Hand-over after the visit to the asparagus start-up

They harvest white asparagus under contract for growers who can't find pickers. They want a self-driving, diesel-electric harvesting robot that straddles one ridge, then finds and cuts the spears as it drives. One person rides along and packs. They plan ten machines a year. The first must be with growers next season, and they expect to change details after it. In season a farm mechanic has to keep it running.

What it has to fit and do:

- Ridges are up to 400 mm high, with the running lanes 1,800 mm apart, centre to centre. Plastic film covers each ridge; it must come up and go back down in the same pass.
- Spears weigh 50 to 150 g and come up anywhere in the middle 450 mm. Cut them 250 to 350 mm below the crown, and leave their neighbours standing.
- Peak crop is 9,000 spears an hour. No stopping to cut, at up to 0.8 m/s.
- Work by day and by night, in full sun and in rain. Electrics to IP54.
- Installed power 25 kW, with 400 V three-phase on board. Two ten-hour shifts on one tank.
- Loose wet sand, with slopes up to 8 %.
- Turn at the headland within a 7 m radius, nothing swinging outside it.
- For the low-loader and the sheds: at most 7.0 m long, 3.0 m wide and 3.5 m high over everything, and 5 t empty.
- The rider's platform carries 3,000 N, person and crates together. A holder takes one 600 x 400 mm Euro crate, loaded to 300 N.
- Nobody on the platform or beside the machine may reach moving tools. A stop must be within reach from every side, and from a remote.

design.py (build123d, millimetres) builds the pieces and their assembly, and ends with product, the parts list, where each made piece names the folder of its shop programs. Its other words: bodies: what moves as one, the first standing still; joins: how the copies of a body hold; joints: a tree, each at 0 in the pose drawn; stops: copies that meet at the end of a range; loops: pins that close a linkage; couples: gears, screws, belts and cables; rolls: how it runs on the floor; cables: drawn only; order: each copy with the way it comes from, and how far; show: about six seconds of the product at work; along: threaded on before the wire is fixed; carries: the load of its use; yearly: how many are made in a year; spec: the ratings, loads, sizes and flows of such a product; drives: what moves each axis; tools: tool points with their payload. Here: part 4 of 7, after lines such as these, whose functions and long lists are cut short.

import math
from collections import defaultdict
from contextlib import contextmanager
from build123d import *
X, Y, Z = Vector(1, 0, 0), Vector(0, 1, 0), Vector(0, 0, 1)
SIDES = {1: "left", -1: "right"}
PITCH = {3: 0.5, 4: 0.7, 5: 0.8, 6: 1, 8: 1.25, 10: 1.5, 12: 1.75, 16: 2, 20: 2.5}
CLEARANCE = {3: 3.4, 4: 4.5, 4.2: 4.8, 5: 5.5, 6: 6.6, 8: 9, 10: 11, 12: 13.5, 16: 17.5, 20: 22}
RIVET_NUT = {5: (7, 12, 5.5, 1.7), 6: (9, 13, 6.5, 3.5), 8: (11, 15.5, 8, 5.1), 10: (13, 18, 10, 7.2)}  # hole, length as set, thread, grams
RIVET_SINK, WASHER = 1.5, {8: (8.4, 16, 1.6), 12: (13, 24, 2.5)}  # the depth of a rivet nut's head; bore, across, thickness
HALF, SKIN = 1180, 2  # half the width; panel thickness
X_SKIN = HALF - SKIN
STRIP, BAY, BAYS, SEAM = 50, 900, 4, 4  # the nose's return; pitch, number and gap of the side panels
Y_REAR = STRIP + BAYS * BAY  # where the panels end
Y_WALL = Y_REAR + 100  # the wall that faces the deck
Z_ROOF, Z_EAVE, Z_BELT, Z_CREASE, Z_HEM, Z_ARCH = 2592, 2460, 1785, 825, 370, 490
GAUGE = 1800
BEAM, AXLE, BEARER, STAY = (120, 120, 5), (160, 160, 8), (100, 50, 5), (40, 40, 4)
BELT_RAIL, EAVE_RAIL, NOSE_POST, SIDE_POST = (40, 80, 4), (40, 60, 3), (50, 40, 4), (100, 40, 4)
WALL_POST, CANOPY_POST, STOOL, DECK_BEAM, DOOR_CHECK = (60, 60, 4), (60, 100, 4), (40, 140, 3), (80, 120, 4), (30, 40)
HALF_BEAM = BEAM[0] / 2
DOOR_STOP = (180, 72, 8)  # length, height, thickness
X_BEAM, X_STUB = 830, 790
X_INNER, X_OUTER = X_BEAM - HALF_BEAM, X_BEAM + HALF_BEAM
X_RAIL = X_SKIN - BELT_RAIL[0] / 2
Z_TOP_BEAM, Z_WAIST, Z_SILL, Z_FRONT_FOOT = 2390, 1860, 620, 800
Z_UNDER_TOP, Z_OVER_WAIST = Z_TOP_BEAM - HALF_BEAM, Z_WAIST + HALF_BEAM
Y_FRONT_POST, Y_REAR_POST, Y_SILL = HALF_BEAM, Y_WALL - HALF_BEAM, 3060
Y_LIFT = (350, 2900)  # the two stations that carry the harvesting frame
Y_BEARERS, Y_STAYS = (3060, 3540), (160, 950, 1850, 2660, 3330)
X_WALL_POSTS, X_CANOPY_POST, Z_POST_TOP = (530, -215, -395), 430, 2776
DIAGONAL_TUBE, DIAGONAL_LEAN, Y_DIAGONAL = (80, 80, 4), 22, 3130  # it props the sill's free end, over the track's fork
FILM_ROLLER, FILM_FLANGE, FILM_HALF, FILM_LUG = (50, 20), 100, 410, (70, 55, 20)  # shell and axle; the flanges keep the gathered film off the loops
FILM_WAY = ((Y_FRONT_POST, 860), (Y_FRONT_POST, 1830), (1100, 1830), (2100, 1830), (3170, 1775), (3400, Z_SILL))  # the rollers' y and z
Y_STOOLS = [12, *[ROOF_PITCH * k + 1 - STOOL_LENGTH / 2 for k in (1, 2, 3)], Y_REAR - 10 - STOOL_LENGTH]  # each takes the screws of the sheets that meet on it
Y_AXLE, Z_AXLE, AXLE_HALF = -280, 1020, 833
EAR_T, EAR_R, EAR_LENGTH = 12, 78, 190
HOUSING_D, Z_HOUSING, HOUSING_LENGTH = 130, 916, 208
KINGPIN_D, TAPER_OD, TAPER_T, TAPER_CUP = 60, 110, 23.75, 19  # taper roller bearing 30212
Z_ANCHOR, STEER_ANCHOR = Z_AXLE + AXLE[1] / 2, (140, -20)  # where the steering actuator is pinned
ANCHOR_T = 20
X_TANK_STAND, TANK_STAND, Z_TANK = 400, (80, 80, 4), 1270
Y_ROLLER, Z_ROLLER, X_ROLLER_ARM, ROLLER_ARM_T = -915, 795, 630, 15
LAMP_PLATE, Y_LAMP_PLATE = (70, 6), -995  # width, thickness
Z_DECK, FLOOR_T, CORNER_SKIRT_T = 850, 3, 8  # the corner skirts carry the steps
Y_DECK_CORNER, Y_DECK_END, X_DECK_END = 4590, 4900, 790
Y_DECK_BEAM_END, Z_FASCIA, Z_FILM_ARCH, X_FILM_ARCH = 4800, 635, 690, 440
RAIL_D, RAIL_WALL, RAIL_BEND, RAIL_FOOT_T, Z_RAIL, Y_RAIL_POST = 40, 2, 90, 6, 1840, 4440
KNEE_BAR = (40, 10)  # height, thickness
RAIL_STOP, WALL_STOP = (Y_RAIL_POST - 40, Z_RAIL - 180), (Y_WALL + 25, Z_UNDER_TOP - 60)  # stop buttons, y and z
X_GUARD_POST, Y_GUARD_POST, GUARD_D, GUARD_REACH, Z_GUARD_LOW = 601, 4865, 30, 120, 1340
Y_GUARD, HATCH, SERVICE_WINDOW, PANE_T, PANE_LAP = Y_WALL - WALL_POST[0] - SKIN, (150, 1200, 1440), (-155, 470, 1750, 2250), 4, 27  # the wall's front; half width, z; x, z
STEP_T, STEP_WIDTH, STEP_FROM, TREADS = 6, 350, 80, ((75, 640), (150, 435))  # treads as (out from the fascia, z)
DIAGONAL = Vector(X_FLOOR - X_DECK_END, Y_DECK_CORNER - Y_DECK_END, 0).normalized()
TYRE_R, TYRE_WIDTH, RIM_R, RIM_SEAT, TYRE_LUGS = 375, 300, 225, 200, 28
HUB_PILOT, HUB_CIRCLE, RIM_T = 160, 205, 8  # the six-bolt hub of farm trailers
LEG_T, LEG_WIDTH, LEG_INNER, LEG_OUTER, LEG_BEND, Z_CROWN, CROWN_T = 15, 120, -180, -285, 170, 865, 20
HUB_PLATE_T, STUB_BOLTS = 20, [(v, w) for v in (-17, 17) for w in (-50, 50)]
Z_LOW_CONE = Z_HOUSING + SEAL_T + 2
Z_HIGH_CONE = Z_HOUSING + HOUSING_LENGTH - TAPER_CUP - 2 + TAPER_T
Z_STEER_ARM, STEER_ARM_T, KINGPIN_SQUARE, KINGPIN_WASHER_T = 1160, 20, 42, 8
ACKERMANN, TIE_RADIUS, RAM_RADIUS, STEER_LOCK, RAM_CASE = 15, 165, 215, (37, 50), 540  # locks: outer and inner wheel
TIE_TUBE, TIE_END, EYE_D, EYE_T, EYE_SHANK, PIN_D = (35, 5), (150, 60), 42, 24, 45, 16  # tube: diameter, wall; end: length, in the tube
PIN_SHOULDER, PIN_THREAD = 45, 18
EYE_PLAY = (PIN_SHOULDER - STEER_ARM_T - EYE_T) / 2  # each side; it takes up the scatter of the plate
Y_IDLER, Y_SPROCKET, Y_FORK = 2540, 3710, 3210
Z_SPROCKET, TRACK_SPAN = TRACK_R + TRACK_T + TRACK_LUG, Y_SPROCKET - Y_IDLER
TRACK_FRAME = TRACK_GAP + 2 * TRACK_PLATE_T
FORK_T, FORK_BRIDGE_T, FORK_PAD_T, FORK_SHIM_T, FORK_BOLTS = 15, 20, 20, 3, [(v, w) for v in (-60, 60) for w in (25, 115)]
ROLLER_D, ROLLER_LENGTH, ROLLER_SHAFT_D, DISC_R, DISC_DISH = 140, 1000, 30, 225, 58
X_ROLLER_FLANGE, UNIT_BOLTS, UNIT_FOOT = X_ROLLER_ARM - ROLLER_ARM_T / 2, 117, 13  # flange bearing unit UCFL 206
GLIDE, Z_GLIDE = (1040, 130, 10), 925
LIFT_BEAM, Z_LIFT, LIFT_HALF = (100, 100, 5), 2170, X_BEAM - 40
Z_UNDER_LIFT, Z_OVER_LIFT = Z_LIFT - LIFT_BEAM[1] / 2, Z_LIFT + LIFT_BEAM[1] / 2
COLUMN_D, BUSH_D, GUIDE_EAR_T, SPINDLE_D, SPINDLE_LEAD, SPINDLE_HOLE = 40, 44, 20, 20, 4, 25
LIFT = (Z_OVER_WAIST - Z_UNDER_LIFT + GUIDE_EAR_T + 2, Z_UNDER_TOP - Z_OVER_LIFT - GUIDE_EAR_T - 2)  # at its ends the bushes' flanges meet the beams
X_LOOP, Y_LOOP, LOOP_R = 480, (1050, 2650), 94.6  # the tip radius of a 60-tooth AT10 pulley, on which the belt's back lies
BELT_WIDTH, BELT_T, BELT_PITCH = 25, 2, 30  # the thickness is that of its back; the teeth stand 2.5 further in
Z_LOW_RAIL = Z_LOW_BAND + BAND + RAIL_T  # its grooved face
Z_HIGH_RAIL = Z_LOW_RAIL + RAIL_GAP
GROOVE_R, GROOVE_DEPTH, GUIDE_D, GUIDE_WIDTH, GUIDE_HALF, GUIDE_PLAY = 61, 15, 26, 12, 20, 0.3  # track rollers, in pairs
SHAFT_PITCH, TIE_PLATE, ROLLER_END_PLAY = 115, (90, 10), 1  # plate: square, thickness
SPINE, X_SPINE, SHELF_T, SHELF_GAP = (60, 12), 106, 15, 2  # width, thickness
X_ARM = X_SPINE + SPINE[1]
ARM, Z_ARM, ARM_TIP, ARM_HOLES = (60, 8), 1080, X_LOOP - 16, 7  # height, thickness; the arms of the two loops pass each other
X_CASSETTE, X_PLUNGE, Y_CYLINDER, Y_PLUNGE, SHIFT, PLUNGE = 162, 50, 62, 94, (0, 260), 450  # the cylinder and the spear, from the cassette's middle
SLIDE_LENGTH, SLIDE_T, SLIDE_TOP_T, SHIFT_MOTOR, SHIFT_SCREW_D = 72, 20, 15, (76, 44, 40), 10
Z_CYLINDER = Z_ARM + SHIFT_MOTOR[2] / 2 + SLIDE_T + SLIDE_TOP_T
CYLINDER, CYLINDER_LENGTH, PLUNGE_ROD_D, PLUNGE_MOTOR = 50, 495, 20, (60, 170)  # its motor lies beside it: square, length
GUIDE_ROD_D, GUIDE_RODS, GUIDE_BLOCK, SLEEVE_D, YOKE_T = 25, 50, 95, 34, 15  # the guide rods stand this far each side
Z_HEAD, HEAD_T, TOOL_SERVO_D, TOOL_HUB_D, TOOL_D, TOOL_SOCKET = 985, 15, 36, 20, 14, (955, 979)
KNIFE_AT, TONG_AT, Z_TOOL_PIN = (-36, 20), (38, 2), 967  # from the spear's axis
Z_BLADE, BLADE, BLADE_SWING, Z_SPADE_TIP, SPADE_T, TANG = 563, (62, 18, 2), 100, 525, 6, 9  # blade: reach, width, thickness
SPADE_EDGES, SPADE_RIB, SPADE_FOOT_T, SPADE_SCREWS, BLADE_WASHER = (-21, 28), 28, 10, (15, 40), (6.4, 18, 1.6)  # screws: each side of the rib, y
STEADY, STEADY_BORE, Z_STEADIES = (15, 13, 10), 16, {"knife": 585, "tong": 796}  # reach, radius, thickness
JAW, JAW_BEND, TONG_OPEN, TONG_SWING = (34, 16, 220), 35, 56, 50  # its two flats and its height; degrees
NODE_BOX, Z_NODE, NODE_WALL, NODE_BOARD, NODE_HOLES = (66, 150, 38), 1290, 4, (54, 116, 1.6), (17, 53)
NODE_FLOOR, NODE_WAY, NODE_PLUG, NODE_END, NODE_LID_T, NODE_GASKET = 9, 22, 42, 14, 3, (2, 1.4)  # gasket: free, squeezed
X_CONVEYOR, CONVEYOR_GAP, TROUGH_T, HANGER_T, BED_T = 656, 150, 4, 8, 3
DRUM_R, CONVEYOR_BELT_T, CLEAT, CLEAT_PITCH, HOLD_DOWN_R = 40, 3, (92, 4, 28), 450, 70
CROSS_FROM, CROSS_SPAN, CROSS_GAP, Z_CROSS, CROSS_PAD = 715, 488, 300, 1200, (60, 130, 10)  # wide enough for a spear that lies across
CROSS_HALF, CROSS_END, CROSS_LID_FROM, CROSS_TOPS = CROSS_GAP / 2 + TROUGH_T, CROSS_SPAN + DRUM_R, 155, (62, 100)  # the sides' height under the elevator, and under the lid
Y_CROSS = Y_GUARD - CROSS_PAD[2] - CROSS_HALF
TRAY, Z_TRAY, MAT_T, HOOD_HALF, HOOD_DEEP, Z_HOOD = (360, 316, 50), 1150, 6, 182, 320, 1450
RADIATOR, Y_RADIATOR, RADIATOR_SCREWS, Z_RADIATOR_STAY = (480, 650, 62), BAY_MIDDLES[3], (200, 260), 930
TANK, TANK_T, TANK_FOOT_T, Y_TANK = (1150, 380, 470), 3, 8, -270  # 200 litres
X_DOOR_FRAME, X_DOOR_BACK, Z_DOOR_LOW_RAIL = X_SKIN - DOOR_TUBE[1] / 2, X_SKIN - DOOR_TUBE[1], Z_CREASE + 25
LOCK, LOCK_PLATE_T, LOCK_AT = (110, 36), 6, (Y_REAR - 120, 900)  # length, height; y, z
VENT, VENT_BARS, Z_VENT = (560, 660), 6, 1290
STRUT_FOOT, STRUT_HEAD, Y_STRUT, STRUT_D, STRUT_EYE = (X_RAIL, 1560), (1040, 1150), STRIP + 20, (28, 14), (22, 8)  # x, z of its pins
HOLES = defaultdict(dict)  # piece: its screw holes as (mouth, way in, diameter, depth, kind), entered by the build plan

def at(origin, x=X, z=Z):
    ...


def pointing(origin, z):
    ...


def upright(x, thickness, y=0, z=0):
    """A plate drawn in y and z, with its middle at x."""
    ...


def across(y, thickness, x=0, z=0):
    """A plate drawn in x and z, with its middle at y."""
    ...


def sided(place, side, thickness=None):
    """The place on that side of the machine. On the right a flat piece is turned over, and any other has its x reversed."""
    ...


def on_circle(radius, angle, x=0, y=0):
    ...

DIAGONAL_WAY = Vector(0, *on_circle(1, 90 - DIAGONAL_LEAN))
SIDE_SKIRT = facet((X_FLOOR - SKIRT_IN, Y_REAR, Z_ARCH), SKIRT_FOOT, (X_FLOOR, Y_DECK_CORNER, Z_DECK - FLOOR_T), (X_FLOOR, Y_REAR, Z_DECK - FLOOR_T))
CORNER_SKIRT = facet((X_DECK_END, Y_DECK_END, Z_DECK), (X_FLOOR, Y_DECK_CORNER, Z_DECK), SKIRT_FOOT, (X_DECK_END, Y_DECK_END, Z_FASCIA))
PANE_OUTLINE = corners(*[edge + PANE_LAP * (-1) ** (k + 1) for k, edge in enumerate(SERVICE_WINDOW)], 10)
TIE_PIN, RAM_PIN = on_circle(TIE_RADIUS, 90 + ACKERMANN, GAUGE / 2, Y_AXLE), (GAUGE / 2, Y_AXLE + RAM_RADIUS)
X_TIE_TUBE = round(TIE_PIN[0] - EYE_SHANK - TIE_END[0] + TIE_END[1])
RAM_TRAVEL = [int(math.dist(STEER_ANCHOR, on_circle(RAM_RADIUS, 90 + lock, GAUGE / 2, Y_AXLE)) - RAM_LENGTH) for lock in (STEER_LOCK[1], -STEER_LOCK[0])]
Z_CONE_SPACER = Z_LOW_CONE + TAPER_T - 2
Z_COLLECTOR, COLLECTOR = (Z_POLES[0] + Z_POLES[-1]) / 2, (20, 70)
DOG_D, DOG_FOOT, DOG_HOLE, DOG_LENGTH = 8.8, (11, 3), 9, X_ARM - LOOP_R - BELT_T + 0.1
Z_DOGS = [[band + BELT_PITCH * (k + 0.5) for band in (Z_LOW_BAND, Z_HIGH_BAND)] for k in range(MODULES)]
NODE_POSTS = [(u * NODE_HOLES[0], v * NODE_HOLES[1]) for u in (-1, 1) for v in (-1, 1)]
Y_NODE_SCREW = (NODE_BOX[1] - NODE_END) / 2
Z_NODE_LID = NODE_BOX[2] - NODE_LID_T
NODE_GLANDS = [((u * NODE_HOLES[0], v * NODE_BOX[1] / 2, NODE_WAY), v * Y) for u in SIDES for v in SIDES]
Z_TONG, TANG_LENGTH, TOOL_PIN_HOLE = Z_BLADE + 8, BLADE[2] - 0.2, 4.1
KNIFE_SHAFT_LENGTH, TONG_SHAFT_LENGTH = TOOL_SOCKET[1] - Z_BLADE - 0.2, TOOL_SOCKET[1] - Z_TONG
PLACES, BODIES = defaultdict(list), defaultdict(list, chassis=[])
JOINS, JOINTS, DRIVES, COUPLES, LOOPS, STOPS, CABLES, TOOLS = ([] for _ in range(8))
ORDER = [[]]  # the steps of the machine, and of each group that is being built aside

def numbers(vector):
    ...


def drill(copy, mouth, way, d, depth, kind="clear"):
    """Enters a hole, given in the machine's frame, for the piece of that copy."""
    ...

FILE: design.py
def reach_into(tube, seat, way, d, depth, wall):
    """A screw hole in one wall of a box tube, and a hole for the socket in the other; seat lies inside, and way points through the first."""
    drill(tube, seat + way * wall, -way, CLEARANCE[d], wall + 1)
    drill(tube, seat - way * (depth - wall), way, 2 * d + 1, wall + 1)


def approach(come, travel):
    """The way in: one direction and its length, or straight moves from the place outward."""
    if isinstance(come, str):
        return {"in_place": come}
    return {"path": [numbers(move) for move in come]} if isinstance(come, list) else {"from": numbers(come.normalized()), "travel": travel}


def step_of(copy):
    """The number of the step that brings this copy in, alone or in a group."""
    def brings(step):
        return copy in step.get("put", ()) or any(map(brings, step.get("steps", ())))
    return next(k for k, step in enumerate(ORDER[-1]) if brings(step))


@contextmanager
def aside(group, come, travel=1000):
    """What is put within this is built on the bench and then brought in as one."""
    ORDER.append([])
    yield
    steps = ORDER.pop()
    ORDER[-1] += [{"group": group, "steps": steps}, {"put": ["@" + group], **approach(come, travel)}]


class Body:
    """What moves as one. Its copies, screws and joints are given in its own frame."""

    def __init__(self, name, frame=Location()):
        self.name, self.frame = name, frame

    def point(self, p):
        return (self.frame * Pos(Vector(p))).position

    def way(self, v):
        if isinstance(v, (str, list)):
            return v if isinstance(v, str) else [self.way(move) for move in v]
        return self.point(v) - self.frame.position

    def put(self, name, place, come=None, travel=300, **joins):
        """Adds a copy. Without a way in it comes in the same step as the copy before."""
        PLACES[name].append(self.frame * place)
        copy = f"{name}-{len(PLACES[name])}"
        BODIES[self.name].append(copy)
        JOINS.extend([copy, other, how] for how, others in joins.items() for other in ([others] if isinstance(others, str) else others))
        if come is None:
            ORDER[-1][-1]["put"].append(copy)
        else:
            ORDER[-1].append({"put": [copy], **approach(self.way(come), travel)})
        return copy

    def screws(self, name, heads, way, through, into=None, blind=False, grip=None, room=10, riveted=None, within=None, beside=()):
        """Screws with their heads toward way, clear through some copies, and tapped into one or closed by nuts behind grip.

        riveted: they go into rivet nuts in a thin wall that lies so far under their heads.
        within: their heads lie in a box tube of this section, and are reached through its far wall.
        beside: further moves by which they are brought to their holes.
        """
        d, length = (float(v) if "." in v else int(v) for v in name.split()[-1].lstrip("M").split("x"))
        through, put = [through] if isinstance(through, str) else through, []
        piece = f"{name}, thread lock" if into and d >= 5 else name
        inward = self.way(-way)
        if riveted:
            for k, seat in enumerate(Vector(head) - way * riveted for head in heads):
                self.put(f"Rivet nut M{d}", pointing(seat, way), None if k else way, 25, crimp=into)
                drill(into, self.point(seat), inward, RIVET_NUT[d][0], 10, "rivet")
            ORDER[-1].insert(min(map(step_of, through)), ORDER[-1].pop())
            into = None
        for head in heads:
            put.append(self.put(piece, pointing(head, way), None if put else [way * (length + room + (within[0] if within else 0)), *beside]))
            mouth = self.point(head)
            for copy in through:
                if within:
                    reach_into(copy, mouth, inward, d, within[0], within[2])
                else:
                    drill(copy, mouth, inward, CLEARANCE[d], length)
            if into and name.startswith("Tapping"):
                drill(into, mouth, inward, round(0.78 * d, 1), length + 2)
            elif into:
                drill(into, mouth, inward, d, length + (2 * PITCH[d] if blind else 10), "blind" if blind else "tapped")
        for k, head in enumerate(heads if grip else ()):
            self.put(f"Lock nut M{d}", pointing(Vector(head) - way * grip, -way), None if k else [-way * (length - grip + room), *beside])
        return put

    def set_screw(self, name, tip, way, into):
        """A set screw whose tip bears on a shaft; it comes from way."""
        d, length = map(int, name.split("M")[-1].split("x"))
        self.put(f"{name}, thread lock", pointing(Vector(tip) + way * length, way), way, 110)
        drill(into, self.point(Vector(tip) + way * (length + 2)), self.way(-way), d, length + 3, "tapped")

    def joint(self, name, kind, point, axis, limits=None, frame=None, **words):
        """A new body of that name, on a joint of this one."""
        JOINTS.append({"name": name, "type": kind, "on": self.name, "moves": name, "at": numbers(self.point(point)), "axis": numbers(self.way(axis)),
                       **({"range": list(limits)} if limits else {}), **words})
        return Body(name, frame or self.frame)


def on_side(place, s):
    return Body("chassis", sided(place, s))


def drive(body, by, rated, peak, speed, **words):
    DRIVES.append({"joint": body.name, "by": list(by), "rated": rated, "peak": peak, "speed": speed, **words})


def made(material, finish, *names):
    return {name: {"folder": name.lower().replace(" ", "_"), "material": material, "finish": finish} for name in names}


def bought(what, material, finish, grams, **words):
    """A unit as sold; grams is {piece: mass}, one entry for each of its parts."""
    return {name: {"bought": what, "material": material, "finish": finish, "grams": mass, **words, **tapped_holes(name)} for name, mass in grams.items()}


def tapped_holes(name):
    threads = [{"male": False, "d": d, "pitch": PITCH[d], "from": numbers(mouth + way * max(0, depth - 2 * d - 2 * PITCH[d])), "to": numbers(mouth + way * depth)}
               for mouth, way, d, depth, kind in HOLES[name].values() if kind != "clear"]
    return {"threads": threads} if threads else {}


chassis = Body("chassis")


# ---------------------------------------------------------------- The chassis is one MIG weldment, painted before anything is fitted
def lengthwise(x, y, z):
    return at((x, y, z), Y, Z)


def standing(x, y, z):
    """A tube that stands up from z, with its width along y."""
    return at((x, y, z), Z, -X)


sills, rear_posts, front_posts, waist_beams, top_beams, diagonals, film_lugs, outriggers = ({} for _ in range(8))
belt_rails, eave_rails, nose_posts, side_posts, door_stops, door_checks, strut_posts = {}, {}, {}, {}, {}, {}, {}
roller_arms, lamp_plates, housings, guard_posts, canopy_posts, rail_brackets, stools = {}, {}, {}, {}, {}, {}, {}


def weld_side(s):
    x = s * X_BEAM
    sills[s] = chassis.put("Sill", at((x, Y_SILL, Z_SILL), Y, s * Z), s * X)
    rear_posts[s] = chassis.put("Rear post", standing(x, Y_REAR_POST, Z_SILL + HALF_BEAM), Z, weld=sills[s])
    waist_beams[s] = chassis.put(f"Waist beam {SIDES[s]}", lengthwise(x, BEAM[0], Z_WAIST), -Y, weld=rear_posts[s])
    diagonals[s] = chassis.put("Sill diagonal", at((x, Y_DIAGONAL, Z_SILL + HALF_BEAM), DIAGONAL_WAY, X), s * X, weld=[sills[s], waist_beams[s]])
    film_lugs[s] = chassis.put("Film lug", upright(s * (X_INNER + FILM_LUG[2] / 2), FILM_LUG[2], FILM_WAY[4][0], Z_WAIST - HALF_BEAM), -Z, 100, weld=waist_beams[s])
    front_posts[s] = chassis.put("Front post", at((x, Y_FRONT_POST, Z_FRONT_FOOT), Z, -s * X), -Y, weld=waist_beams[s])
    top_beams[s] = chassis.put("Top beam", lengthwise(x, 0, Z_TOP_BEAM), Z, weld=[front_posts[s], rear_posts[s]])


weld_side(1)
cross_beams = [chassis.put("Cross beam", at((-X_INNER, y, Z_TOP_BEAM)), -X, weld=top_beams[1]) for y in (Y_FRONT_POST, Y_REAR_POST)]
jack_beams = [chassis.put("Jack beam", at((-X_INNER, y, Z_TOP_BEAM)), -X, weld=top_beams[1]) for y in Y_LIFT]
bearers = [chassis.put("Engine bearer", at((-X_INNER, y, Z_OVER_WAIST - BEARER[1] / 2)), -X, weld=waist_beams[1]) for y in Y_BEARERS]
with aside("right side frame", -X, 300):
    weld_side(-1)
JOINS += [[member, top_beams[-1], "weld"] for member in cross_beams + jack_beams] + [[member, waist_beams[-1], "weld"] for member in bearers]

stubs = [chassis.put("Axle stub", lengthwise(s * X_STUB, Y_AXLE + AXLE[0] / 2, Z_AXLE), -Y, weld=front_posts[s]) for s in SIDES]
axle_beam = chassis.put("Axle beam", at((-AXLE_HALF, Y_AXLE, Z_AXLE)), -Y, weld=stubs)
steering_anchor = chassis.put("Steering anchor", at((*STEER_ANCHOR, Z_ANCHOR)), Z, weld=axle_beam)
anchor_post = chassis.put("Anchor post", at((*STEER_ANCHOR, Z_ANCHOR + ANCHOR_T)), Z, weld=steering_anchor)
saddles, forks = {}, {}
for s in SIDES:
    with aside(f"{SIDES[s]} kingpin housing", s * X, 300):  # its bearing seats are milled in this small weldment, which then laps the axle
        housings[s] = chassis.put("Kingpin housing", at((s * GAUGE / 2, Y_AXLE, Z_HOUSING)), Z)
        for z, way in ((Z_ANCHOR, Z), (Z_ANCHOR - AXLE[1] - EAR_T, -Z)):
            chassis.put("Axle ear", sided(at((GAUGE / 2, Y_AXLE, z)), s, EAR_T), way, weld=[housings[s], axle_beam])
    stand = chassis.put("Tank stand", standing(s * X_TANK_STAND, Y_AXLE, Z_ANCHOR), Z, weld=axle_beam)
    saddles[s] = chassis.put("Tank saddle", at((s * X_TANK_STAND, Y_TANK, Z_TANK - 2 * TANK_FOOT_T)), Z, weld=stand)
    roller_arms[s] = chassis.put("Roller arm", upright(s * X_ROLLER_ARM, ROLLER_ARM_T, Y_ROLLER, Z_ROLLER), -Y, weld=axle_beam)
    lamp_plates[s] = chassis.put("Lamp plate", across(Y_LAMP_PLATE - LAMP_PLATE[1] / 2, LAMP_PLATE[1], s * X_ROLLER_ARM, Z_ROLLER), -Y, weld=roller_arms[s])
stop_bracket = chassis.put("Stop bracket", at((X_ROLLER_ARM + ROLLER_ARM_T / 2, Y_ROLLER + 150, Z_ROLLER + 50)), X, weld=roller_arms[1])

z_joist = Z_DECK - FLOOR_T - DECK_BEAM[1] / 2
deck_beams = [chassis.put("Deck beam", lengthwise(s * X_BEAM, Y_WALL, z_joist), Y, weld=rear_posts[s]) for s in SIDES]
joists = [chassis.put("Deck joist", at((DECK_BEAM[0] / 2 - X_BEAM, y, z_joist)), -Z, weld=deck_beams) for y in (Y_WALL + 45, (Y_WALL + Y_DECK_BEAM_END) / 2, Y_DECK_BEAM_END - 45)]
floor = chassis.put("Deck floor", at((0, Y_WALL, Z_DECK - FLOOR_T)), Z, weld=deck_beams + joists)
rear_skirt = chassis.put("Rear skirt", across(Y_DECK_END + FLOOR_T / 2, FLOOR_T, 0, Z_DECK), Y, weld=floor)
wall_sheet = chassis.put("Wall sheet", across(Y_GUARD + SKIN / 2, SKIN), Y, weld=[*rear_posts.values(), cross_beams[1]])
wall_posts = [chassis.put("Wall post", standing(x, Y_WALL - WALL_POST[0] / 2, Z_DECK), Y, weld=[floor, cross_beams[1], wall_sheet]) for x in X_WALL_POSTS]
hood = chassis.put("Tray hood", Pos(0, Y_GUARD, Z_HOOD), -Y, 60, weld=wall_sheet)
chassis.put("Hood back", across(Y_GUARD - HOOD_DEEP - SKIN / 2, SKIN, 0, Z_HOOD), -Y, 60, weld=hood)
step_frames, step_lugs = {}, {}

for s in SIDES:
    side_skirt = chassis.put("Side skirt", sided(SIDE_SKIRT[0], s, FLOOR_T), s * X, weld=floor)
    along = Vector(s * DIAGONAL.X, DIAGONAL.Y, 0)
    out = Vector(-s * DIAGONAL.Y, DIAGONAL.X, 0)
    skirt = chassis.put("Corner skirt", sided(CORNER_SKIRT[0], s, CORNER_SKIRT_T), out, weld=[floor, side_skirt, rear_skirt])
    middle = Vector(s * X_DECK_END, Y_DECK_END, Z_DECK) + out * CORNER_SKIRT_T + along * (STEP_FROM + STEP_WIDTH / 2 - 30)
    step_frames[s] = at(middle, out, out.cross(Z))  # x out from the skirt, y up
    step_lugs[s] = [chassis.put("Step lug", step_frames[s] * Pos(0, 0, z), out, weld=skirt) for z in (-STEP_WIDTH / 2, STEP_WIDTH / 2 - 10)]

    x_stay = X_OUTER if s > 0 else BELT_RAIL[0] - X_SKIN
    low = [chassis.put("Outrigger", at((x_stay, y, Z_WAIST - 20)), s * X, weld=waist_beams[s]) for y in Y_STAYS]
    high = [chassis.put("Outrigger", at((x_stay, y, Z_EAVE - 40)), s * X, weld=top_beams[s]) for y in Y_STAYS]
    outriggers[s] = low, high
    belt_rails[s] = chassis.put("Belt rail", lengthwise(s * X_RAIL, STRIP, Z_BELT + 5 + BELT_RAIL[1] / 2), s * X, weld=low)
    eave_rails[s] = chassis.put("Eave rail", lengthwise(s * X_RAIL, STRIP, Z_EAVE - EAVE_RAIL[1] / 2), s * X, weld=high)
    nose_posts[s] = chassis.put("Nose post", standing(s * X_RAIL, STRIP / 2, Z_DECK), s * X, weld=[belt_rails[s], eave_rails[s]])
    tie = chassis.put("Rear outrigger", at((s * X_OUTER, Y_WALL - 50, Z_EAVE - 40), s * X), s * X, weld=top_beams[s])
    side_posts[s] = chassis.put("Side post", standing(s * (HALF - SIDE_POST[1] / 2), Y_WALL - 50, Z_DECK), s * X, weld=[floor, tie, belt_rails[s], eave_rails[s]])
    door_stops[s] = chassis.put("Door stop", upright(s * (X_DOOR_BACK - DOOR_STOP[2] / 2), DOOR_STOP[2], Y_REAR - DOOR_STOP[0], LOCK_AT[1] - 22), -Y, 100, weld=side_posts[s])
    strut_posts[s] = chassis.put("Strut post", pointing((s * STRUT_FOOT[0], STRIP, STRUT_FOOT[1]), Y), Y, 100, weld=nose_posts[s])
    door_checks[s] = chassis.put("Door check", at((s * (X_SKIN - NOSE_POST[1] + 15), STRIP, Z_BELT - 185), X, Y), Y, 100, weld=nose_posts[s])
    chassis.put("Post gusset", sided(across(Y_WALL + 4, 8, X_BEAM, Z_DECK), s, 8), Y, 100, weld=[floor, rear_posts[s]])
    stools[s] = [chassis.put("Roof stool", lengthwise(s * X_BEAM, y, Z_TOP_BEAM + HALF_BEAM + STOOL[1] / 2), Z, weld=top_beams[s]) for y in Y_STOOLS]
    canopy_posts[s] = chassis.put("Canopy post", standing(s * X_CANOPY_POST, Y_LIFT[1] + 20, Z_TOP_BEAM + HALF_BEAM), Z, weld=jack_beams[1])

    bridge = chassis.put("Fork bridge", at((s * GAUGE / 2, Y_FORK, Z_SILL - HALF_BEAM - FORK_BRIDGE_T)), -Z, weld=sills[s])
    forks[s] = {way: chassis.put("Fork cheek", upright(s * GAUGE / 2 + way * ((TRACK_FRAME + FORK_T) / 2 + FORK_SHIM_T * (way == s)), FORK_T, Y_FORK, Z_SPROCKET), -Z, weld=bridge) for way in SIDES}
    foot = chassis.put("Rail foot", sided(Pos(HALF - RAIL_D / 2, Y_RAIL_POST, Z_DECK), s, RAIL_FOOT_T), Z, weld=floor)
    rail = chassis.put("Side rail", at((s * (HALF - RAIL_D / 2), Y_WALL, Z_RAIL), Y, X), s * X, weld=[side_posts[s], foot])
    chassis.put("Knee bar", upright(s * (HALF - RAIL_D / 2), KNEE_BAR[1], Y_WALL, Z_GUARD_LOW), s * X, weld=[side_posts[s], rail])
    rail_brackets[s] = chassis.put("Rail bracket", upright(s * (HALF + 2), 4, *RAIL_STOP), s * X, weld=rail)
    guard_posts[s] = chassis.put("Guard post", standing(s * X_GUARD_POST, Y_GUARD_POST, Z_DECK), Z, weld=floor)
    chassis.put("Guard end", at((s * (X_GUARD_POST + STAY[0] / 2), Y_GUARD_POST, Z_RAIL), s * X, -s * Y), s * X, weld=guard_posts[s])
radiator_frame = chassis.put("Radiator frame", upright(X_SKIN - BELT_RAIL[0] - 3, 6, Y_RADIATOR, Z_VENT), -Z, 200, weld=belt_rails[1])
y_stay = Y_DIAGONAL + (Z_RADIATOR_STAY - Z_SILL - HALF_BEAM) * DIAGONAL_WAY.Y / DIAGONAL_WAY.Z
chassis.put("Radiator stay", at((X_BEAM + DIAGONAL_TUBE[1] / 2, y_stay, Z_RADIATOR_STAY)), -Y, 100, weld=[diagonals[1], radiator_frame])
wall_bracket = chassis.put("Rail bracket", upright(2 - X_INNER, 4, *WALL_STOP), X, 100, weld=rear_posts[-1])
chassis.put("Toe board", across(Y_WALL - 3, 4, X_WALL_POSTS[1] + WALL_POST[1] / 2 + 1, Z_DECK), Y, 100, weld=floor)
for z in (Z_RAIL, Z_GUARD_LOW):
    chassis.put("Guard bar", pointing((STAY[0] / 2 - X_GUARD_POST, Y_GUARD_POST, z), X), Y, weld=guard_posts.values())
EARTH_POINTS = {"engine": (Vector(480, Y_BEARERS[0], Z_OVER_WAIST), Z, bearers[0]), "cabinet": (Vector(X_BEAM, Y_REAR_POST - HALF_BEAM, 930), -Y, rear_posts[1]),
                "frame": (Vector(300, Y_LIFT[0] + HALF_BEAM, Z_TOP_BEAM), Y, jack_beams[0])}
for foot, way, member in EARTH_POINTS.values():
    chassis.put("Earth stud", pointing(foot, way), way, 50, weld=member)

for s, frame in step_frames.items():
    steps, half = Body("chassis", frame), STEP_WIDTH / 2
    with aside(f"{SIDES[s]} steps", steps.way(X), 300):
        stringers = [steps.put("Step stringer", Pos(0, 0, -half - STEP_T), Z)]
        treads = [steps.put("Step tread", at((out, z - Z_DECK, half), X, Y), Z, weld=stringers[0]) for out, z in TREADS]
        stringers.append(steps.put("Step stringer", Pos(0, 0, half), Z, weld=treads))
    for stringer, lug, way in zip(stringers, step_lugs[s], (-1, 1)):
        steps.screws("Hex bolt M10x16", [(42, v, way * (half + STEP_T)) for v in (-55, -125)], way * Z, stringer, lug)


# ---------------------------------------------------------------- Cross belts, and the tray between them
DRUMS = {CONVEYOR_GAP: ("Drum motor", "Idler drum"), CROSS_GAP: ("Cross motor", "Cross idler")}


def drum(body, name, centre, come, gap, lead=0, walls=None):
    """A drum on its own hinge, screwed between two walls: in their slots, or in holes if the walls are given.

    body's z runs across the belt. lead: it is a motor, whose cable leaves on that side.
    """
    kind, half = DRUMS[gap][not lead], gap / 2 + TROUGH_T
    turning, place = body.joint(name, "hinge", (*centre, 0), -Z), at((*centre, 0), come, (lead or 1) * Z)
    parts = body.put(f"{kind} {'stator' if lead else 'axle'}", place, come), turning.put(f"{kind} shell", place)
    if lead:
        body.put("Washer M8", pointing((*centre, -lead * half), -lead * Z), -lead * Z, 30)
        drive(turning, parts, 12, 20, 570)
    for way in (-lead,) if lead else SIDES:
        body.screws("Button screw M8x16", [(*centre, way * (half + abs(lead) * WASHER[8][2]))], way * Z, walls[way] if walls else [], parts[0], blind=True)
    return turning.name, parts[1]


def belted(motor, idlers, belt):
    COUPLES.extend({"follows": name, "drive": motor[0], "between": [shell, motor[1]], "belt": belt} for name, shell in idlers)


for (s, side), post, x in zip(SIDES.items(), wall_posts[::2], X_WALL_POSTS[::2]):
    cross, z_pad = Body("chassis", at((s * CROSS_FROM, Y_CROSS, Z_CROSS), -s * X, s * Y)), 15
    with aside(f"{side} cross conveyor", -Z, 1400):
        sides = {-1: cross.put("Cross side", Pos(0, 0, -CROSS_HALF), Z)}
        cross_bed = cross.put("Cross bed", at((60, DRUM_R, -CROSS_GAP / 2), X, -Y), Z, weld=sides[-1])
        sides[1] = cross.put("Cross side", Pos(0, 0, CROSS_GAP / 2), Z, weld=cross_bed)
        cross.put("Cross lid", at((0, CROSS_TOPS[1], 0), X, Y), Y, weld=sides.values())
        pad = chassis.put("Cross pad", across(Y_GUARD - CROSS_PAD[2] / 2, CROSS_PAD[2], x, Z_CROSS + z_pad), Y, weld=sides[s])
        motor = drum(cross, f"{side} cross conveyor", (CROSS_SPAN, 0), X, CROSS_GAP, -s)
        belted(motor, [drum(cross, f"{side} cross tail drum", (0, 0), -X, CROSS_GAP)], cross.put("Cross belt", Location(), "threaded"))
    heads = [Vector(x, Y_GUARD + SKIN + WALL_POST[2], Z_CROSS + z_pad + v * 45) for v in SIDES]
    chassis.screws("Cap screw M8x16", heads, Y, post, pad, within=WALL_POST)
    for head in heads:
        drill(wall_sheet, head, -Y, CLEARANCE[8], 10)
with aside("spear tray", -Z, 1400):
    spear_tray = chassis.put("Spear tray", Pos(0, Y_GUARD - TRAY[1] / 2, Z_TRAY), Z)
    chassis.put("Tray mat", Pos(0, Y_GUARD - TRAY[1] / 2, Z_TRAY + SKIN), Z, 60, glue=spear_tray)
chassis.screws("Button screw M6x12", [(v * 120, Y_GUARD - SKIN, Z_TRAY + 30) for v in SIDES], -Y, [spear_tray, wall_sheet], grip=2 * SKIN)
(x0, z0, _), (x1, z1, _), y = PANE_OUTLINE[0], PANE_OUTLINE[2], Y_GUARD + SKIN + PANE_T
heads = [(x, y, z) for x in (x0 + 40, (x0 + x1) / 2, x1 - 40) for z in (z0 + 13, z1 - 13)]
chassis.screws("Button screw M6x16", heads, Y, [chassis.put("Wall pane", across(y - PANE_T / 2, PANE_T), Y, 100), wall_sheet], grip=PANE_T + SKIN)


# ---------------------------------------------------------------- Front wheels and steering
legs, arms, WHEELS = {}, {}, []
for s, side in SIDES.items():
    frame = at((s * GAUGE / 2, Y_AXLE, 0), s * X)
    housing = Body("chassis", frame)
    leg = legs[s] = chassis.joint(f"{side} steering", "hinge", frame.position, Z, (-STEER_LOCK[s < 0] - 2, STEER_LOCK[s > 0] + 2), frame)
    clocked = Rot(0, 0, 90 - s * (90 - ACKERMANN))  # the arms point rearward and inward
    low, high = pointing((0, 0, Z_LOW_CONE + TAPER_T), -Z), Pos(0, 0, Z_HIGH_CONE - TAPER_T)
    housing.put("Taper bearing cup", low, -Z, 60, press=housings[s])
    housing.put("Taper bearing cup", high, Z, 60, press=housings[s])
    with aside(f"{side} leg", -Z, 300):
        crown = leg.put("Leg crown", Pos(0, 0, Z_CROWN), Z)
        cheeks = [leg.put("Leg cheek", across(v * (LEG_WIDTH - LEG_T) / 2, LEG_T, 0, TYRE_R), -Z, weld=crown) for v in (-1, 1)]
        leg.put("Leg back", Pos(0, 0, Z_CROWN - 6), -X, weld=cheeks)
        hub_plate = leg.put("Hub plate", at((LEG_INNER, 0, TYRE_R), Y, X), X, weld=cheeks)
        kingpin = leg.put("Kingpin", Pos(0, 0, Z_CROWN + CROWN_T) * clocked, Z, weld=crown)
        housing.put("Kingpin seal", Pos(0, 0, Z_HOUSING), Z, press=housings[s])
        leg.put("Taper bearing cone", low, Z, press=kingpin)
    leg.put("Cone spacer", Pos(0, 0, Z_CONE_SPACER), Z, 240)
    leg.put("Taper bearing cone", high, Z, 90)
    housing.put("Kingpin dust ring", Pos(0, 0, Z_HOUSING + HOUSING_LENGTH), Z, 90, glue=housings[s])
    nipple = Vector(s * GAUGE / 2, Y_AXLE - HOUSING_D / 2, Z_AXLE)
    chassis.put("Grease nipple", pointing(nipple, -Y), -Y, 30)
    drill(housings[s], nipple, Y, 8, 20, "tapped")
    leg.put("Kingpin cap", Pos(0, 0, Z_HIGH_CONE), Z, 90)
    arms[s] = leg.put("Steering arm", Pos(0, 0, Z_STEER_ARM) * clocked, Z, 60)
    washer = leg.put("Kingpin washer", Pos(0, 0, Z_STEER_ARM + STEER_ARM_T) * clocked, Z, 60)
    leg.screws("Hex bolt M16x40", [(0, 0, Z_STEER_ARM + STEER_ARM_T + KINGPIN_WASHER_T)], Z, washer, kingpin, blind=True)

    axle = at((0, 0, TYRE_R), Y, X)
    wheel = leg.joint(f"{side} wheel", "hinge", (0, 0, TYRE_R), s * X)
    stub, hub = leg.put("Stub axle", axle, X), wheel.put("Wheel hub", axle)
    leg.screws("Cap screw M16x40", [(LEG_INNER, v, TYRE_R + w) for v, w in STUB_BOLTS], -X, hub_plate, stub, blind=True)
    rim, tyre = wheel.put("Rim", axle, X), wheel.put("Tyre", axle)
    wheel.screws("Hex bolt M16x30", [(RIM_T, *on_circle(HUB_CIRCLE / 2, 60 * k, 0, TYRE_R)) for k in range(6)], X, rim, hub)
    WHEELS.append([wheel.name, tyre])


def steering_pin(body, arm, x, y, top):
    """Its shoulder passes through the eye and a reamed hole in the arm, and a nut closes it."""
    end = Vector(x, y, top - PIN_SHOULDER)
    body.put("Steering pin", Pos(end), Z, PIN_SHOULDER + PIN_THREAD + 2)
    drill(arm, Vector(x, y, Z_STEER_ARM + STEER_ARM_T), -Z, PIN_D, STEER_ARM_T, "reamed")
    body.put("Washer M12", pointing(end, -Z), -Z, 22)
    body.put("Lock nut M12", pointing(end - Z * WASHER[12][2], -Z), -Z, 18)


z_tie, z_top = Z_STEER_ARM - EYE_T / 2 - EYE_PLAY, Z_STEER_ARM + STEER_ARM_T
left_leg, right_leg = (Body(legs[s].name) for s in SIDES)
tie = left_leg.joint("tie rod", "hinge", (*TIE_PIN, z_tie), Z)
with aside("tie rod", [-Z * 6, X * 2100]):
    bar = tie.put("Tie rod", pointing((-X_TIE_TUBE, TIE_PIN[1], z_tie), X), Z)
    for s in SIDES:
        mouth = Vector(s * (TIE_PIN[0] - EYE_SHANK), TIE_PIN[1], z_tie)
        drill(tie.put("Tie rod plug", pointing(mouth, -s * X), s * X, 100, weld=bar), mouth, -s * X, 16, 35, "blind")
        with aside(f"{SIDES[s]} rod end", s * X, 40):
            tie.put("Rod end", at((s * TIE_PIN[0], TIE_PIN[1], z_tie), -s * X), Z)
            tie.put("Jam nut", at(mouth, Y, s * X), -s * X, 45)
steering_pin(left_leg, arms[1], *TIE_PIN, z_top)
steering_pin(right_leg, arms[-1], -TIE_PIN[0], TIE_PIN[1], z_top)
LOOPS.append({"between": [tie.name, right_leg.name], "at": [-TIE_PIN[0], TIE_PIN[1], z_tie], "axis": [0, 0, 1]})
foot, head = (Vector(*p, z_top + EYE_T / 2 + EYE_PLAY) for p in (STEER_ANCHOR, RAM_PIN))
ram_case = chassis.joint("steering actuator", "hinge", foot, Z)
ram = ram_case.joint("steering", "slide", foot, (head - foot).normalized(), RAM_TRAVEL)
drive(ram, (ram_case.put("Steering actuator", at(foot, head - foot), [Z * 16, -X * 200, Y * 130, Z * 300]), ram.put("Steering actuator rod", at(foot, head - foot))), 6000, 10000, 45, brake=True)
chassis.put("Steering pin", Pos(*STEER_ANCHOR, Z_STEER_ARM), Z, PIN_SHOULDER + PIN_THREAD + 2)  # with thread lock
drill(anchor_post, Vector(*STEER_ANCHOR, z_top), -Z, 12, STEER_ARM_T + PIN_THREAD + 4, "blind")
steering_pin(left_leg, arms[1], *RAM_PIN, Z_STEER_ARM + PIN_SHOULDER)
LOOPS.append({"between": [ram.name, left_leg.name], "at": numbers(head), "axis": [0, 0, 1]})

# ---------------------------------------------------------------- Film roller
glide = chassis.put("Film glide", across(Y_AXLE - (AXLE[0] + GLIDE[2]) / 2, GLIDE[2], 0, Z_GLIDE), -Y, 100)
chassis.screws("Button screw M8x20", [(x, Y_AXLE - AXLE[0] / 2 - GLIDE[2], Z_GLIDE + 45) for x in (-450, -150, 150, 450)], -Y, glide, axle_beam)
roller, units = chassis.joint("film roller", "hinge", (0, Y_ROLLER, Z_ROLLER), X), {}
with aside("film roller", Z, 150):
    tube = roller.put("Roller tube", pointing((-ROLLER_LENGTH / 2, Y_ROLLER, Z_ROLLER), X), Z)
    discs = [roller.put("Roller disc", pointing((s * (ROLLER_LENGTH / 2 + SKIN), Y_ROLLER, Z_ROLLER), s * X), s * X, weld=tube) for s in SIDES]
    shaft = roller.put("Roller shaft", pointing((3 - X_ROLLER_FLANGE, Y_ROLLER, Z_ROLLER), X), X, 1300, weld=discs)
    for s in SIDES:
        seat = at((s * X_ROLLER_FLANGE, Y_ROLLER, Z_ROLLER), Y, -s * X)
        units[s] = chassis.put("Bearing unit housing", seat, s * X)
        insert = roller.put("Bearing unit insert", seat)
        roller.set_screw("Set screw M6x8", (s * (X_ROLLER_FLANGE - 38), Y_ROLLER + s * ROLLER_SHAFT_D / 2, Z_ROLLER), s * Y, insert)
for s in SIDES:
    chassis.screws("Hex bolt M12x30", [(s * (X_ROLLER_FLANGE - UNIT_FOOT), Y_ROLLER + v * UNIT_BOLTS / 2, Z_ROLLER) for v in (-1, 1)], -s * X, units[s], roller_arms[s])
for k, ((y, z), members) in enumerate(zip(FILM_WAY, (front_posts, front_posts, waist_beams, waist_beams, film_lugs, sills))):
    seat, shell = pointing((0, y, z), X), chassis.joint(f"film guide {k + 1}", "hinge", (0, y, z), X)
    axle = chassis.put("Film roller axle", seat, -Y if k == 1 else -Z, 200)
    shell.put("Film roller shell", seat)
    for s, member in members.items():
        if members is film_lugs:
            chassis.screws("Cap screw M10x35", [(s * (X_INNER + FILM_LUG[2]), y, z)], s * X, member, axle, blind=True)
        else:
            chassis.screws("Cap screw M10x20", [(s * (X_INNER + BEAM[2]), y, z)], s * X, member, axle, blind=True, within=BEAM)


# ---------------------------------------------------------------- Harvesting frame, on four columns and two screw jacks
lift = chassis.joint("frame height", "slide", (X_BEAM, Y_LIFT[0], Z_LIFT), Z, LIFT)
columns, nuts = [], []
with aside("harvesting frame", X, 2200):
    lift_beams = [lift.put("Lift beam", at((-LIFT_HALF, Y_LIFT[0], Z_LIFT)), Z)]
    loop_beams = {s: lift.put("Loop beam", lengthwise(s * X_LOOP, Y_LIFT[0] + LIFT_BEAM[0] / 2, Z_LIFT), Y, weld=lift_beams[0]) for s in SIDES}
    lift_beams.append(lift.put("Lift beam", at((-LIFT_HALF, Y_LIFT[1], Z_LIFT)), Y, weld=loop_beams.values()))
    LIFT_EARTH = Vector(EARTH_POINTS["frame"][0].X, Y_LIFT[0] + LIFT_BEAM[0] / 2, Z_LIFT)
    lift.put("Earth stud", pointing(LIFT_EARTH, Y), Y, 50, weld=lift_beams[0])
    guides = [(s, y, beam, way, at((s * X_BEAM, y, Z_LIFT + way * LIFT_BEAM[1] / 2), s * X, way * Z)) for y, beam in zip(Y_LIFT, lift_beams) for s in SIDES for way in SIDES]
    ears = [lift.put("Guide ear", place, way * Z, weld=beam) for s, y, beam, way, place in guides]
    for ear, (s, y, beam, way, place) in zip(ears, guides):
        lift.put("Guide bush", place * Pos(0, 0, GUIDE_EAR_T), way * Z, 50, press=ear)
    for y, beam in zip(Y_LIFT, lift_beams):
        columns += [(s, y, chassis.put("Guide column", Pos(s * X_BEAM, y, Z_OVER_WAIST), Z, 450)) for s in SIDES]
        nuts.append(lift.put("Jack nut", Pos(0, y, Z_UNDER_LIFT), -Z))
        lift.screws("Cap screw M8x30", [(*on_circle(34, 45 + 90 * k, 0, y), Z_UNDER_LIFT - 14) for k in range(4)], -Z, nuts[-1], beam, riveted=14)
for s, y, column in columns:
    chassis.screws("Cap screw M12x25", [(s * X_BEAM, y, Z_OVER_WAIST - BEAM[2])], -Z, waist_beams[s], column, blind=True, within=BEAM)
    chassis.screws("Cap screw M12x25", [(s * X_BEAM, y, Z_UNDER_TOP + BEAM[2])], Z, top_beams[s], column, blind=True, within=BEAM)
jacks = []
for name, y, beam, nut in zip(("front jack", "rear jack"), Y_LIFT, jack_beams, nuts):
    seat = Pos(0, y, Z_TOP_BEAM + HALF_BEAM)
    jacks.append((chassis.put("Screw jack", seat, Z, 600), chassis.joint(name, "hinge", seat.position, Z).put("Jack spindle", seat)))
    chassis.screws("Cap screw M10x35", [(u * 57, y + v * 34, Z_TOP_BEAM + HALF_BEAM + 14) for u in SIDES for v in SIDES], Z, jacks[-1][0], beam, riveted=14)
    COUPLES.append({"follows": name, "drive": lift.name, "ratio": -360 / SPINDLE_LEAD, "between": [jacks[-1][1], nut], "unit": True})
drive(lift, jacks[0], 20000, 20000, 10, brake=True)


# ---------------------------------------------------------------- Modules
LANDS = {1: Z_LOW_RAIL, -1: Z_HIGH_RAIL - ROLLER_END_PLAY}  # by the way that their faces look


def build_module(name, carrier, first):
    """One module: carrier, cassette, plunge, knife and tong. first is what must move before it plunges. Gives its spine."""
    spine = carrier.put("Spine", at((X_SPINE, 0, Z_ARM), Y, X), Z)
    arms = [carrier.put("Arm plate", across(v * (SPINE[0] + ARM[1]) / 2, 0, X_SPINE, Z_ARM), v * Y, weld=spine) for v in SIDES]
    end = carrier.put("Arm end", at((ARM_TIP, 0, Z_ARM), Y, X), X, weld=arms)
    for way, land in LANDS.items():  # the lower roller carries the module, and the upper one the soil's thrust
        seat = Vector(X_SPINE, 0, land + way * GUIDE_D / 2)
        carrier.put("Track roller", pointing(seat, X), -X, 30)
        drill(spine, carrier.point(seat), carrier.way(X), 10, 20, "tapped")
    collector = carrier.put("Collector", at((X_ARM, 0, Z_COLLECTOR), Y, X), X, 85)
    carrier.screws("Button screw M5x12", [(X_ARM + 5, v * 20, Z_COLLECTOR + v * 20) for v in SIDES], X, collector, spine)

    cassette = carrier.joint(f"{name} shift", "slide", (X_CASSETTE, 0, Z_ARM), X, SHIFT, carrier.frame * Pos(X_CASSETTE, 0))
    motor, screw = cassette.put("Shift motor", Pos(0, 0, Z_ARM), -Z, 80), carrier.put("Shift screw", pointing((X_ARM, 0, Z_ARM), X))
    carrier.screws("Button screw M5x20", [(X_SPINE, 0, Z_ARM)], -X, spine, screw, blind=True)
    carrier.screws("Button screw M5x16", [(ARM_TIP + ARM[1], 0, Z_ARM)], X, end, screw, blind=True)
    shoes = {way: cassette.put("Slide shoe", at((0, 0, Z_ARM + way * SHIFT_MOTOR[2] / 2), -way * X, -way * Z), way * Z, 60) for way in SIDES}
    top = cassette.put("Slide top", Pos(0, 0, Z_CYLINDER - SLIDE_TOP_T), Z, 60)
    for fixing, z, way, through in (("Cap screw M5x30", Z_ARM - SHIFT_MOTOR[2] / 2 - SLIDE_T, -Z, shoes[-1]), ("Cap screw M5x45", Z_CYLINDER, Z, [top, shoes[1]])):
        cassette.screws(fixing, [(u * 24, v * 14, z) for u in SIDES for v in SIDES], way, through, motor, blind=True)
    drive(cassette, (motor, screw), 200, 400, 500)

    axis, y_ram = cassette.frame * Pos(X_PLUNGE, Y_PLUNGE), Y_CYLINDER - Y_PLUNGE
    plunge = cassette.joint(f"{name} plunge", "slide", (X_PLUNGE, Y_CYLINDER, Z_CYLINDER), -Z, (0, PLUNGE), axis, **({"after": first} if first else {}))
    cylinder, ram = cassette.put("Plunge cylinder", Pos(X_PLUNGE, Y_CYLINDER, Z_CYLINDER), Y, 60), plunge.put("Plunge rod", Pos(0, y_ram, Z_HEAD + HEAD_T))
    heads = [(X_PLUNGE + u * GUIDE_RODS / 2, Y_CYLINDER + v * 12, Z_CYLINDER - SLIDE_TOP_T) for u in SIDES for v in SIDES]
    cassette.screws("Cap screw M6x25", heads, -Z, top, cylinder, blind=True)
    drive(plunge, (cylinder, ram), 450, 900, 1000, brake=True)
    node = Body(cassette.name, cassette.frame * at((X_PLUNGE, Y_CYLINDER - CYLINDER / 2, Z_NODE), X, -Y))
    box = node.put("Node box", Location(), Z, 60)
    node.put("Node board", Pos(0, 0, NODE_FLOOR), Z, 60)
    node.screws("Cap screw M3x16", [(x, y, NODE_FLOOR + NODE_BOARD[2]) for x, y in NODE_POSTS], Z, box, cylinder, blind=True)
    for seat, way in NODE_GLANDS:
        node.put("Cable gland", pointing(seat, way), way, 25)
    node.put("Node gasket", Pos(0, 0, Z_NODE_LID - NODE_GASKET[1]), Z, 60)
    lid = node.put("Node lid", Pos(0, 0, Z_NODE_LID), Z, 60)
    node.screws("Tapping screw 4.2x13", [(0, v * Y_NODE_SCREW, NODE_BOX[2]) for v in SIDES], Z, lid, box)

    tools = {}
    with aside(f"{name} head", -Z, 120):
        head = plunge.put("Tool head", Pos(0, 0, Z_HEAD), Z)
        for tool, (x, y), swing, rated in (("knife", KNIFE_AT, BLADE_SWING, 4), ("tong", TONG_AT, TONG_SWING, 4)):
            body = plunge.joint(f"{name} {tool}", "hinge", (x, y, Z_HEAD), -Z, (0, swing), axis * Pos(x, y))
            servo, socket = plunge.put("Tool servo", Pos(x, y, Z_HEAD + HEAD_T), Z, 80), body.put("Tool servo socket", Pos(0, 0, Z_HEAD + HEAD_T))
            plunge.screws("Cap screw M3x20", [(*on_circle(14.5, angle, x, y), Z_HEAD) for angle in (135, 315)], -Z, head, servo, blind=True)
            drive(body, (servo, socket), rated, 2 * rated, 600)
            tools[tool] = body, socket
    plunge.screws("Cap screw M10x30", [(v * GUIDE_RODS / 2, y_ram, Z_HEAD) for v in SIDES], -Z, head, ram)
    (knife, knife_socket), (tong, tong_socket) = tools.values()
    y_spade, x_rib = KNIFE_AT[1] - SPADE_T / 2, sum(SPADE_EDGES) / 2
    with aside(f"{name} spade", -Z, 60):
        spade = plunge.put("Spade", across(KNIFE_AT[1], SPADE_T, 0, Z_HEAD), Y)
        rib = plunge.put("Spade rib", upright(x_rib, SPADE_T, y_spade + SPADE_T, Z_HEAD), Y, 60, weld=spade)
        foot = plunge.put("Spade foot", Pos(0, 0, Z_HEAD - SPADE_FOOT_T), Z, 60, weld=[spade, rib])
        seats = [at((*centre, z), way) for centre, z, way in zip((KNIFE_AT, TONG_AT), Z_STEADIES.values(), (X, Y))]
        steadies = [plunge.put("Shaft steady", seat, -way, 60, weld=spade) for seat, way in zip(seats, (X, Y))]
        for steady, seat in zip(steadies, seats):
            drill(steady, plunge.point(seat.position), Z, STEADY_BORE, STEADY[2], "reamed")
            plunge.put("Steady bush", seat, -Z, 15, press=steady)
    plunge.screws("Cap screw M8x25", [(x_rib + v * SPADE_SCREWS[0], SPADE_SCREWS[1], Z_HEAD - SPADE_FOOT_T) for v in SIDES], -Z, foot, head)
    shaft = knife.put("Knife shaft", Pos(0, 0, Z_BLADE + 0.2), -Z, KNIFE_SHAFT_LENGTH)
    knife.put("Detent pin", pointing((0, 0, Z_TOOL_PIN), -Y), -Y, 35, snap=[knife_socket, shaft])
    knife.put("Blade", Pos(0, 0, Z_BLADE), [-Z * 1.9, -Y * 60])
    knife.put("Blade washer", pointing((0, 0, Z_BLADE), -Z), -Z, 20)
    knife.screws("Button screw M6x16", [(0, 0, Z_BLADE - BLADE_WASHER[2])], -Z, [], shaft, blind=True)
    with aside(f"{name} tong", -Z, 220):
        shaft = tong.put("Tong shaft", Pos(0, 0, Z_TONG), Z)
        tong.put("Tong jaw", Rot(0, 0, TONG_OPEN) * at((0, TOOL_D / 2, Z_TONG), -X, Y), Y, weld=shaft)
    tong.put("Detent pin", pointing((0, 0, Z_TOOL_PIN), -Y), -Y, 35, snap=[tong_socket, shaft])
    TOOLS.append({"on": spade, "at": numbers(plunge.point((0, y_spade, Z_BLADE + 60))), "payload_kg": 0.15})
    MODULE_BODIES[name] = carrier, cassette, plunge, node
    return spine


def fit_module(name, carrier, level, drawn_in, first):
    """Its dogs go on their belts and its shelves into the grooves; then the module comes on sideways. Gives the dogs."""
    x_belt, shelves = LOOP_R + BELT_T + drawn_in, {}
    dogs = [carrier.put("Belt dog", pointing((x_belt, 0, z), X), None if k else X, 30) for k, z in enumerate(Z_DOGS[level])]
    for way, land in LANDS.items():
        z = land + way * SHELF_GAP
        with aside(f"{name} shelf {z:.0f}", carrier.way([way * Z * GUIDE_WIDTH, X * 150])):
            shelf = shelves[z + way * SHELF_T / 2] = carrier.put("Roller shelf", at((GROOVE_R, 0, z), X, way * Z), Z)
            for k, v in enumerate(SIDES):
                seat = Vector(GROOVE_R, v * GUIDE_HALF, z)
                carrier.put("Track roller", pointing(seat, way * Z), None if k else -way * Z, 30)
                drill(shelf, carrier.point(seat), way * Z, 10, 20, "tapped")
    with aside(name, carrier.way(X), 300):
        spine = build_module(name, carrier, first)
    for z, shelf in shelves.items():
        carrier.screws("Cap screw M8x25", [(X_ARM, v * 22, z) for v in SIDES], X, spine, shelf, blind=True)
    for dog, z in zip(dogs, Z_DOGS[level]):
        drill(spine, carrier.point((X_ARM, 0, z)), carrier.way(-X), DOG_HOLE, SPINE[1])
        carrier.screws("Button screw M6x12", [(x_belt + DOG_LENGTH, 0, z)], X, [], dog)
    return dogs


def station(name, s, run, where):
    """The carrier on its joint."""
    if run == "bend":
        drawn_in, centre = GROOVE_R - math.sqrt(GROOVE_R ** 2 - GUIDE_HALF ** 2), Vector(s * X_LOOP, Y_LOOP[0], Z_ARM)
        frame, ends = Pos(centre.X, centre.Y) * Rot(0, 0, -where) * Pos(-drawn_in, 0), math.ceil(math.degrees(math.asin(GUIDE_HALF / GROOVE_R)))
        return lift.joint(name, "hinge", centre, -s * Z, (ends - where, 180 - ends - where), frame), drawn_in
    out, way = (s, -1) if run == "outer" else (-s, 1)
    limits = sorted(way * (y - where) for y in (Y_LOOP[0] + GUIDE_HALF - 4, Y_LOOP[1] - GUIDE_HALF + 4))
    return lift.joint(name, "slide", (s * X_LOOP + out * GROOVE_R, where, Z_LOW_RAIL), way * Y, limits, at((s * X_LOOP, where, 0), out * X)), 0


def clear_of_conveyor(name, s, run, where):
    """Off the inner run a module is over the conveyor. It plunges fully only when shifted out, and past the track or the conveyor's nose."""
    onward = 30 if run == "bend" else where - (Y_IDLER - Z_SPROCKET - 85 - s * Y_PLUNGE)
    return {} if run == "inner" else {f"{name} shift": SHIFT[1], **({name: onward} if onward > 0 else {})}


# ---------------------------------------------------------------- Loops: stacked on the bench, and hung from the frame by two tie rods each
MODULE_BODIES, hangers, servos = {}, {}, {}
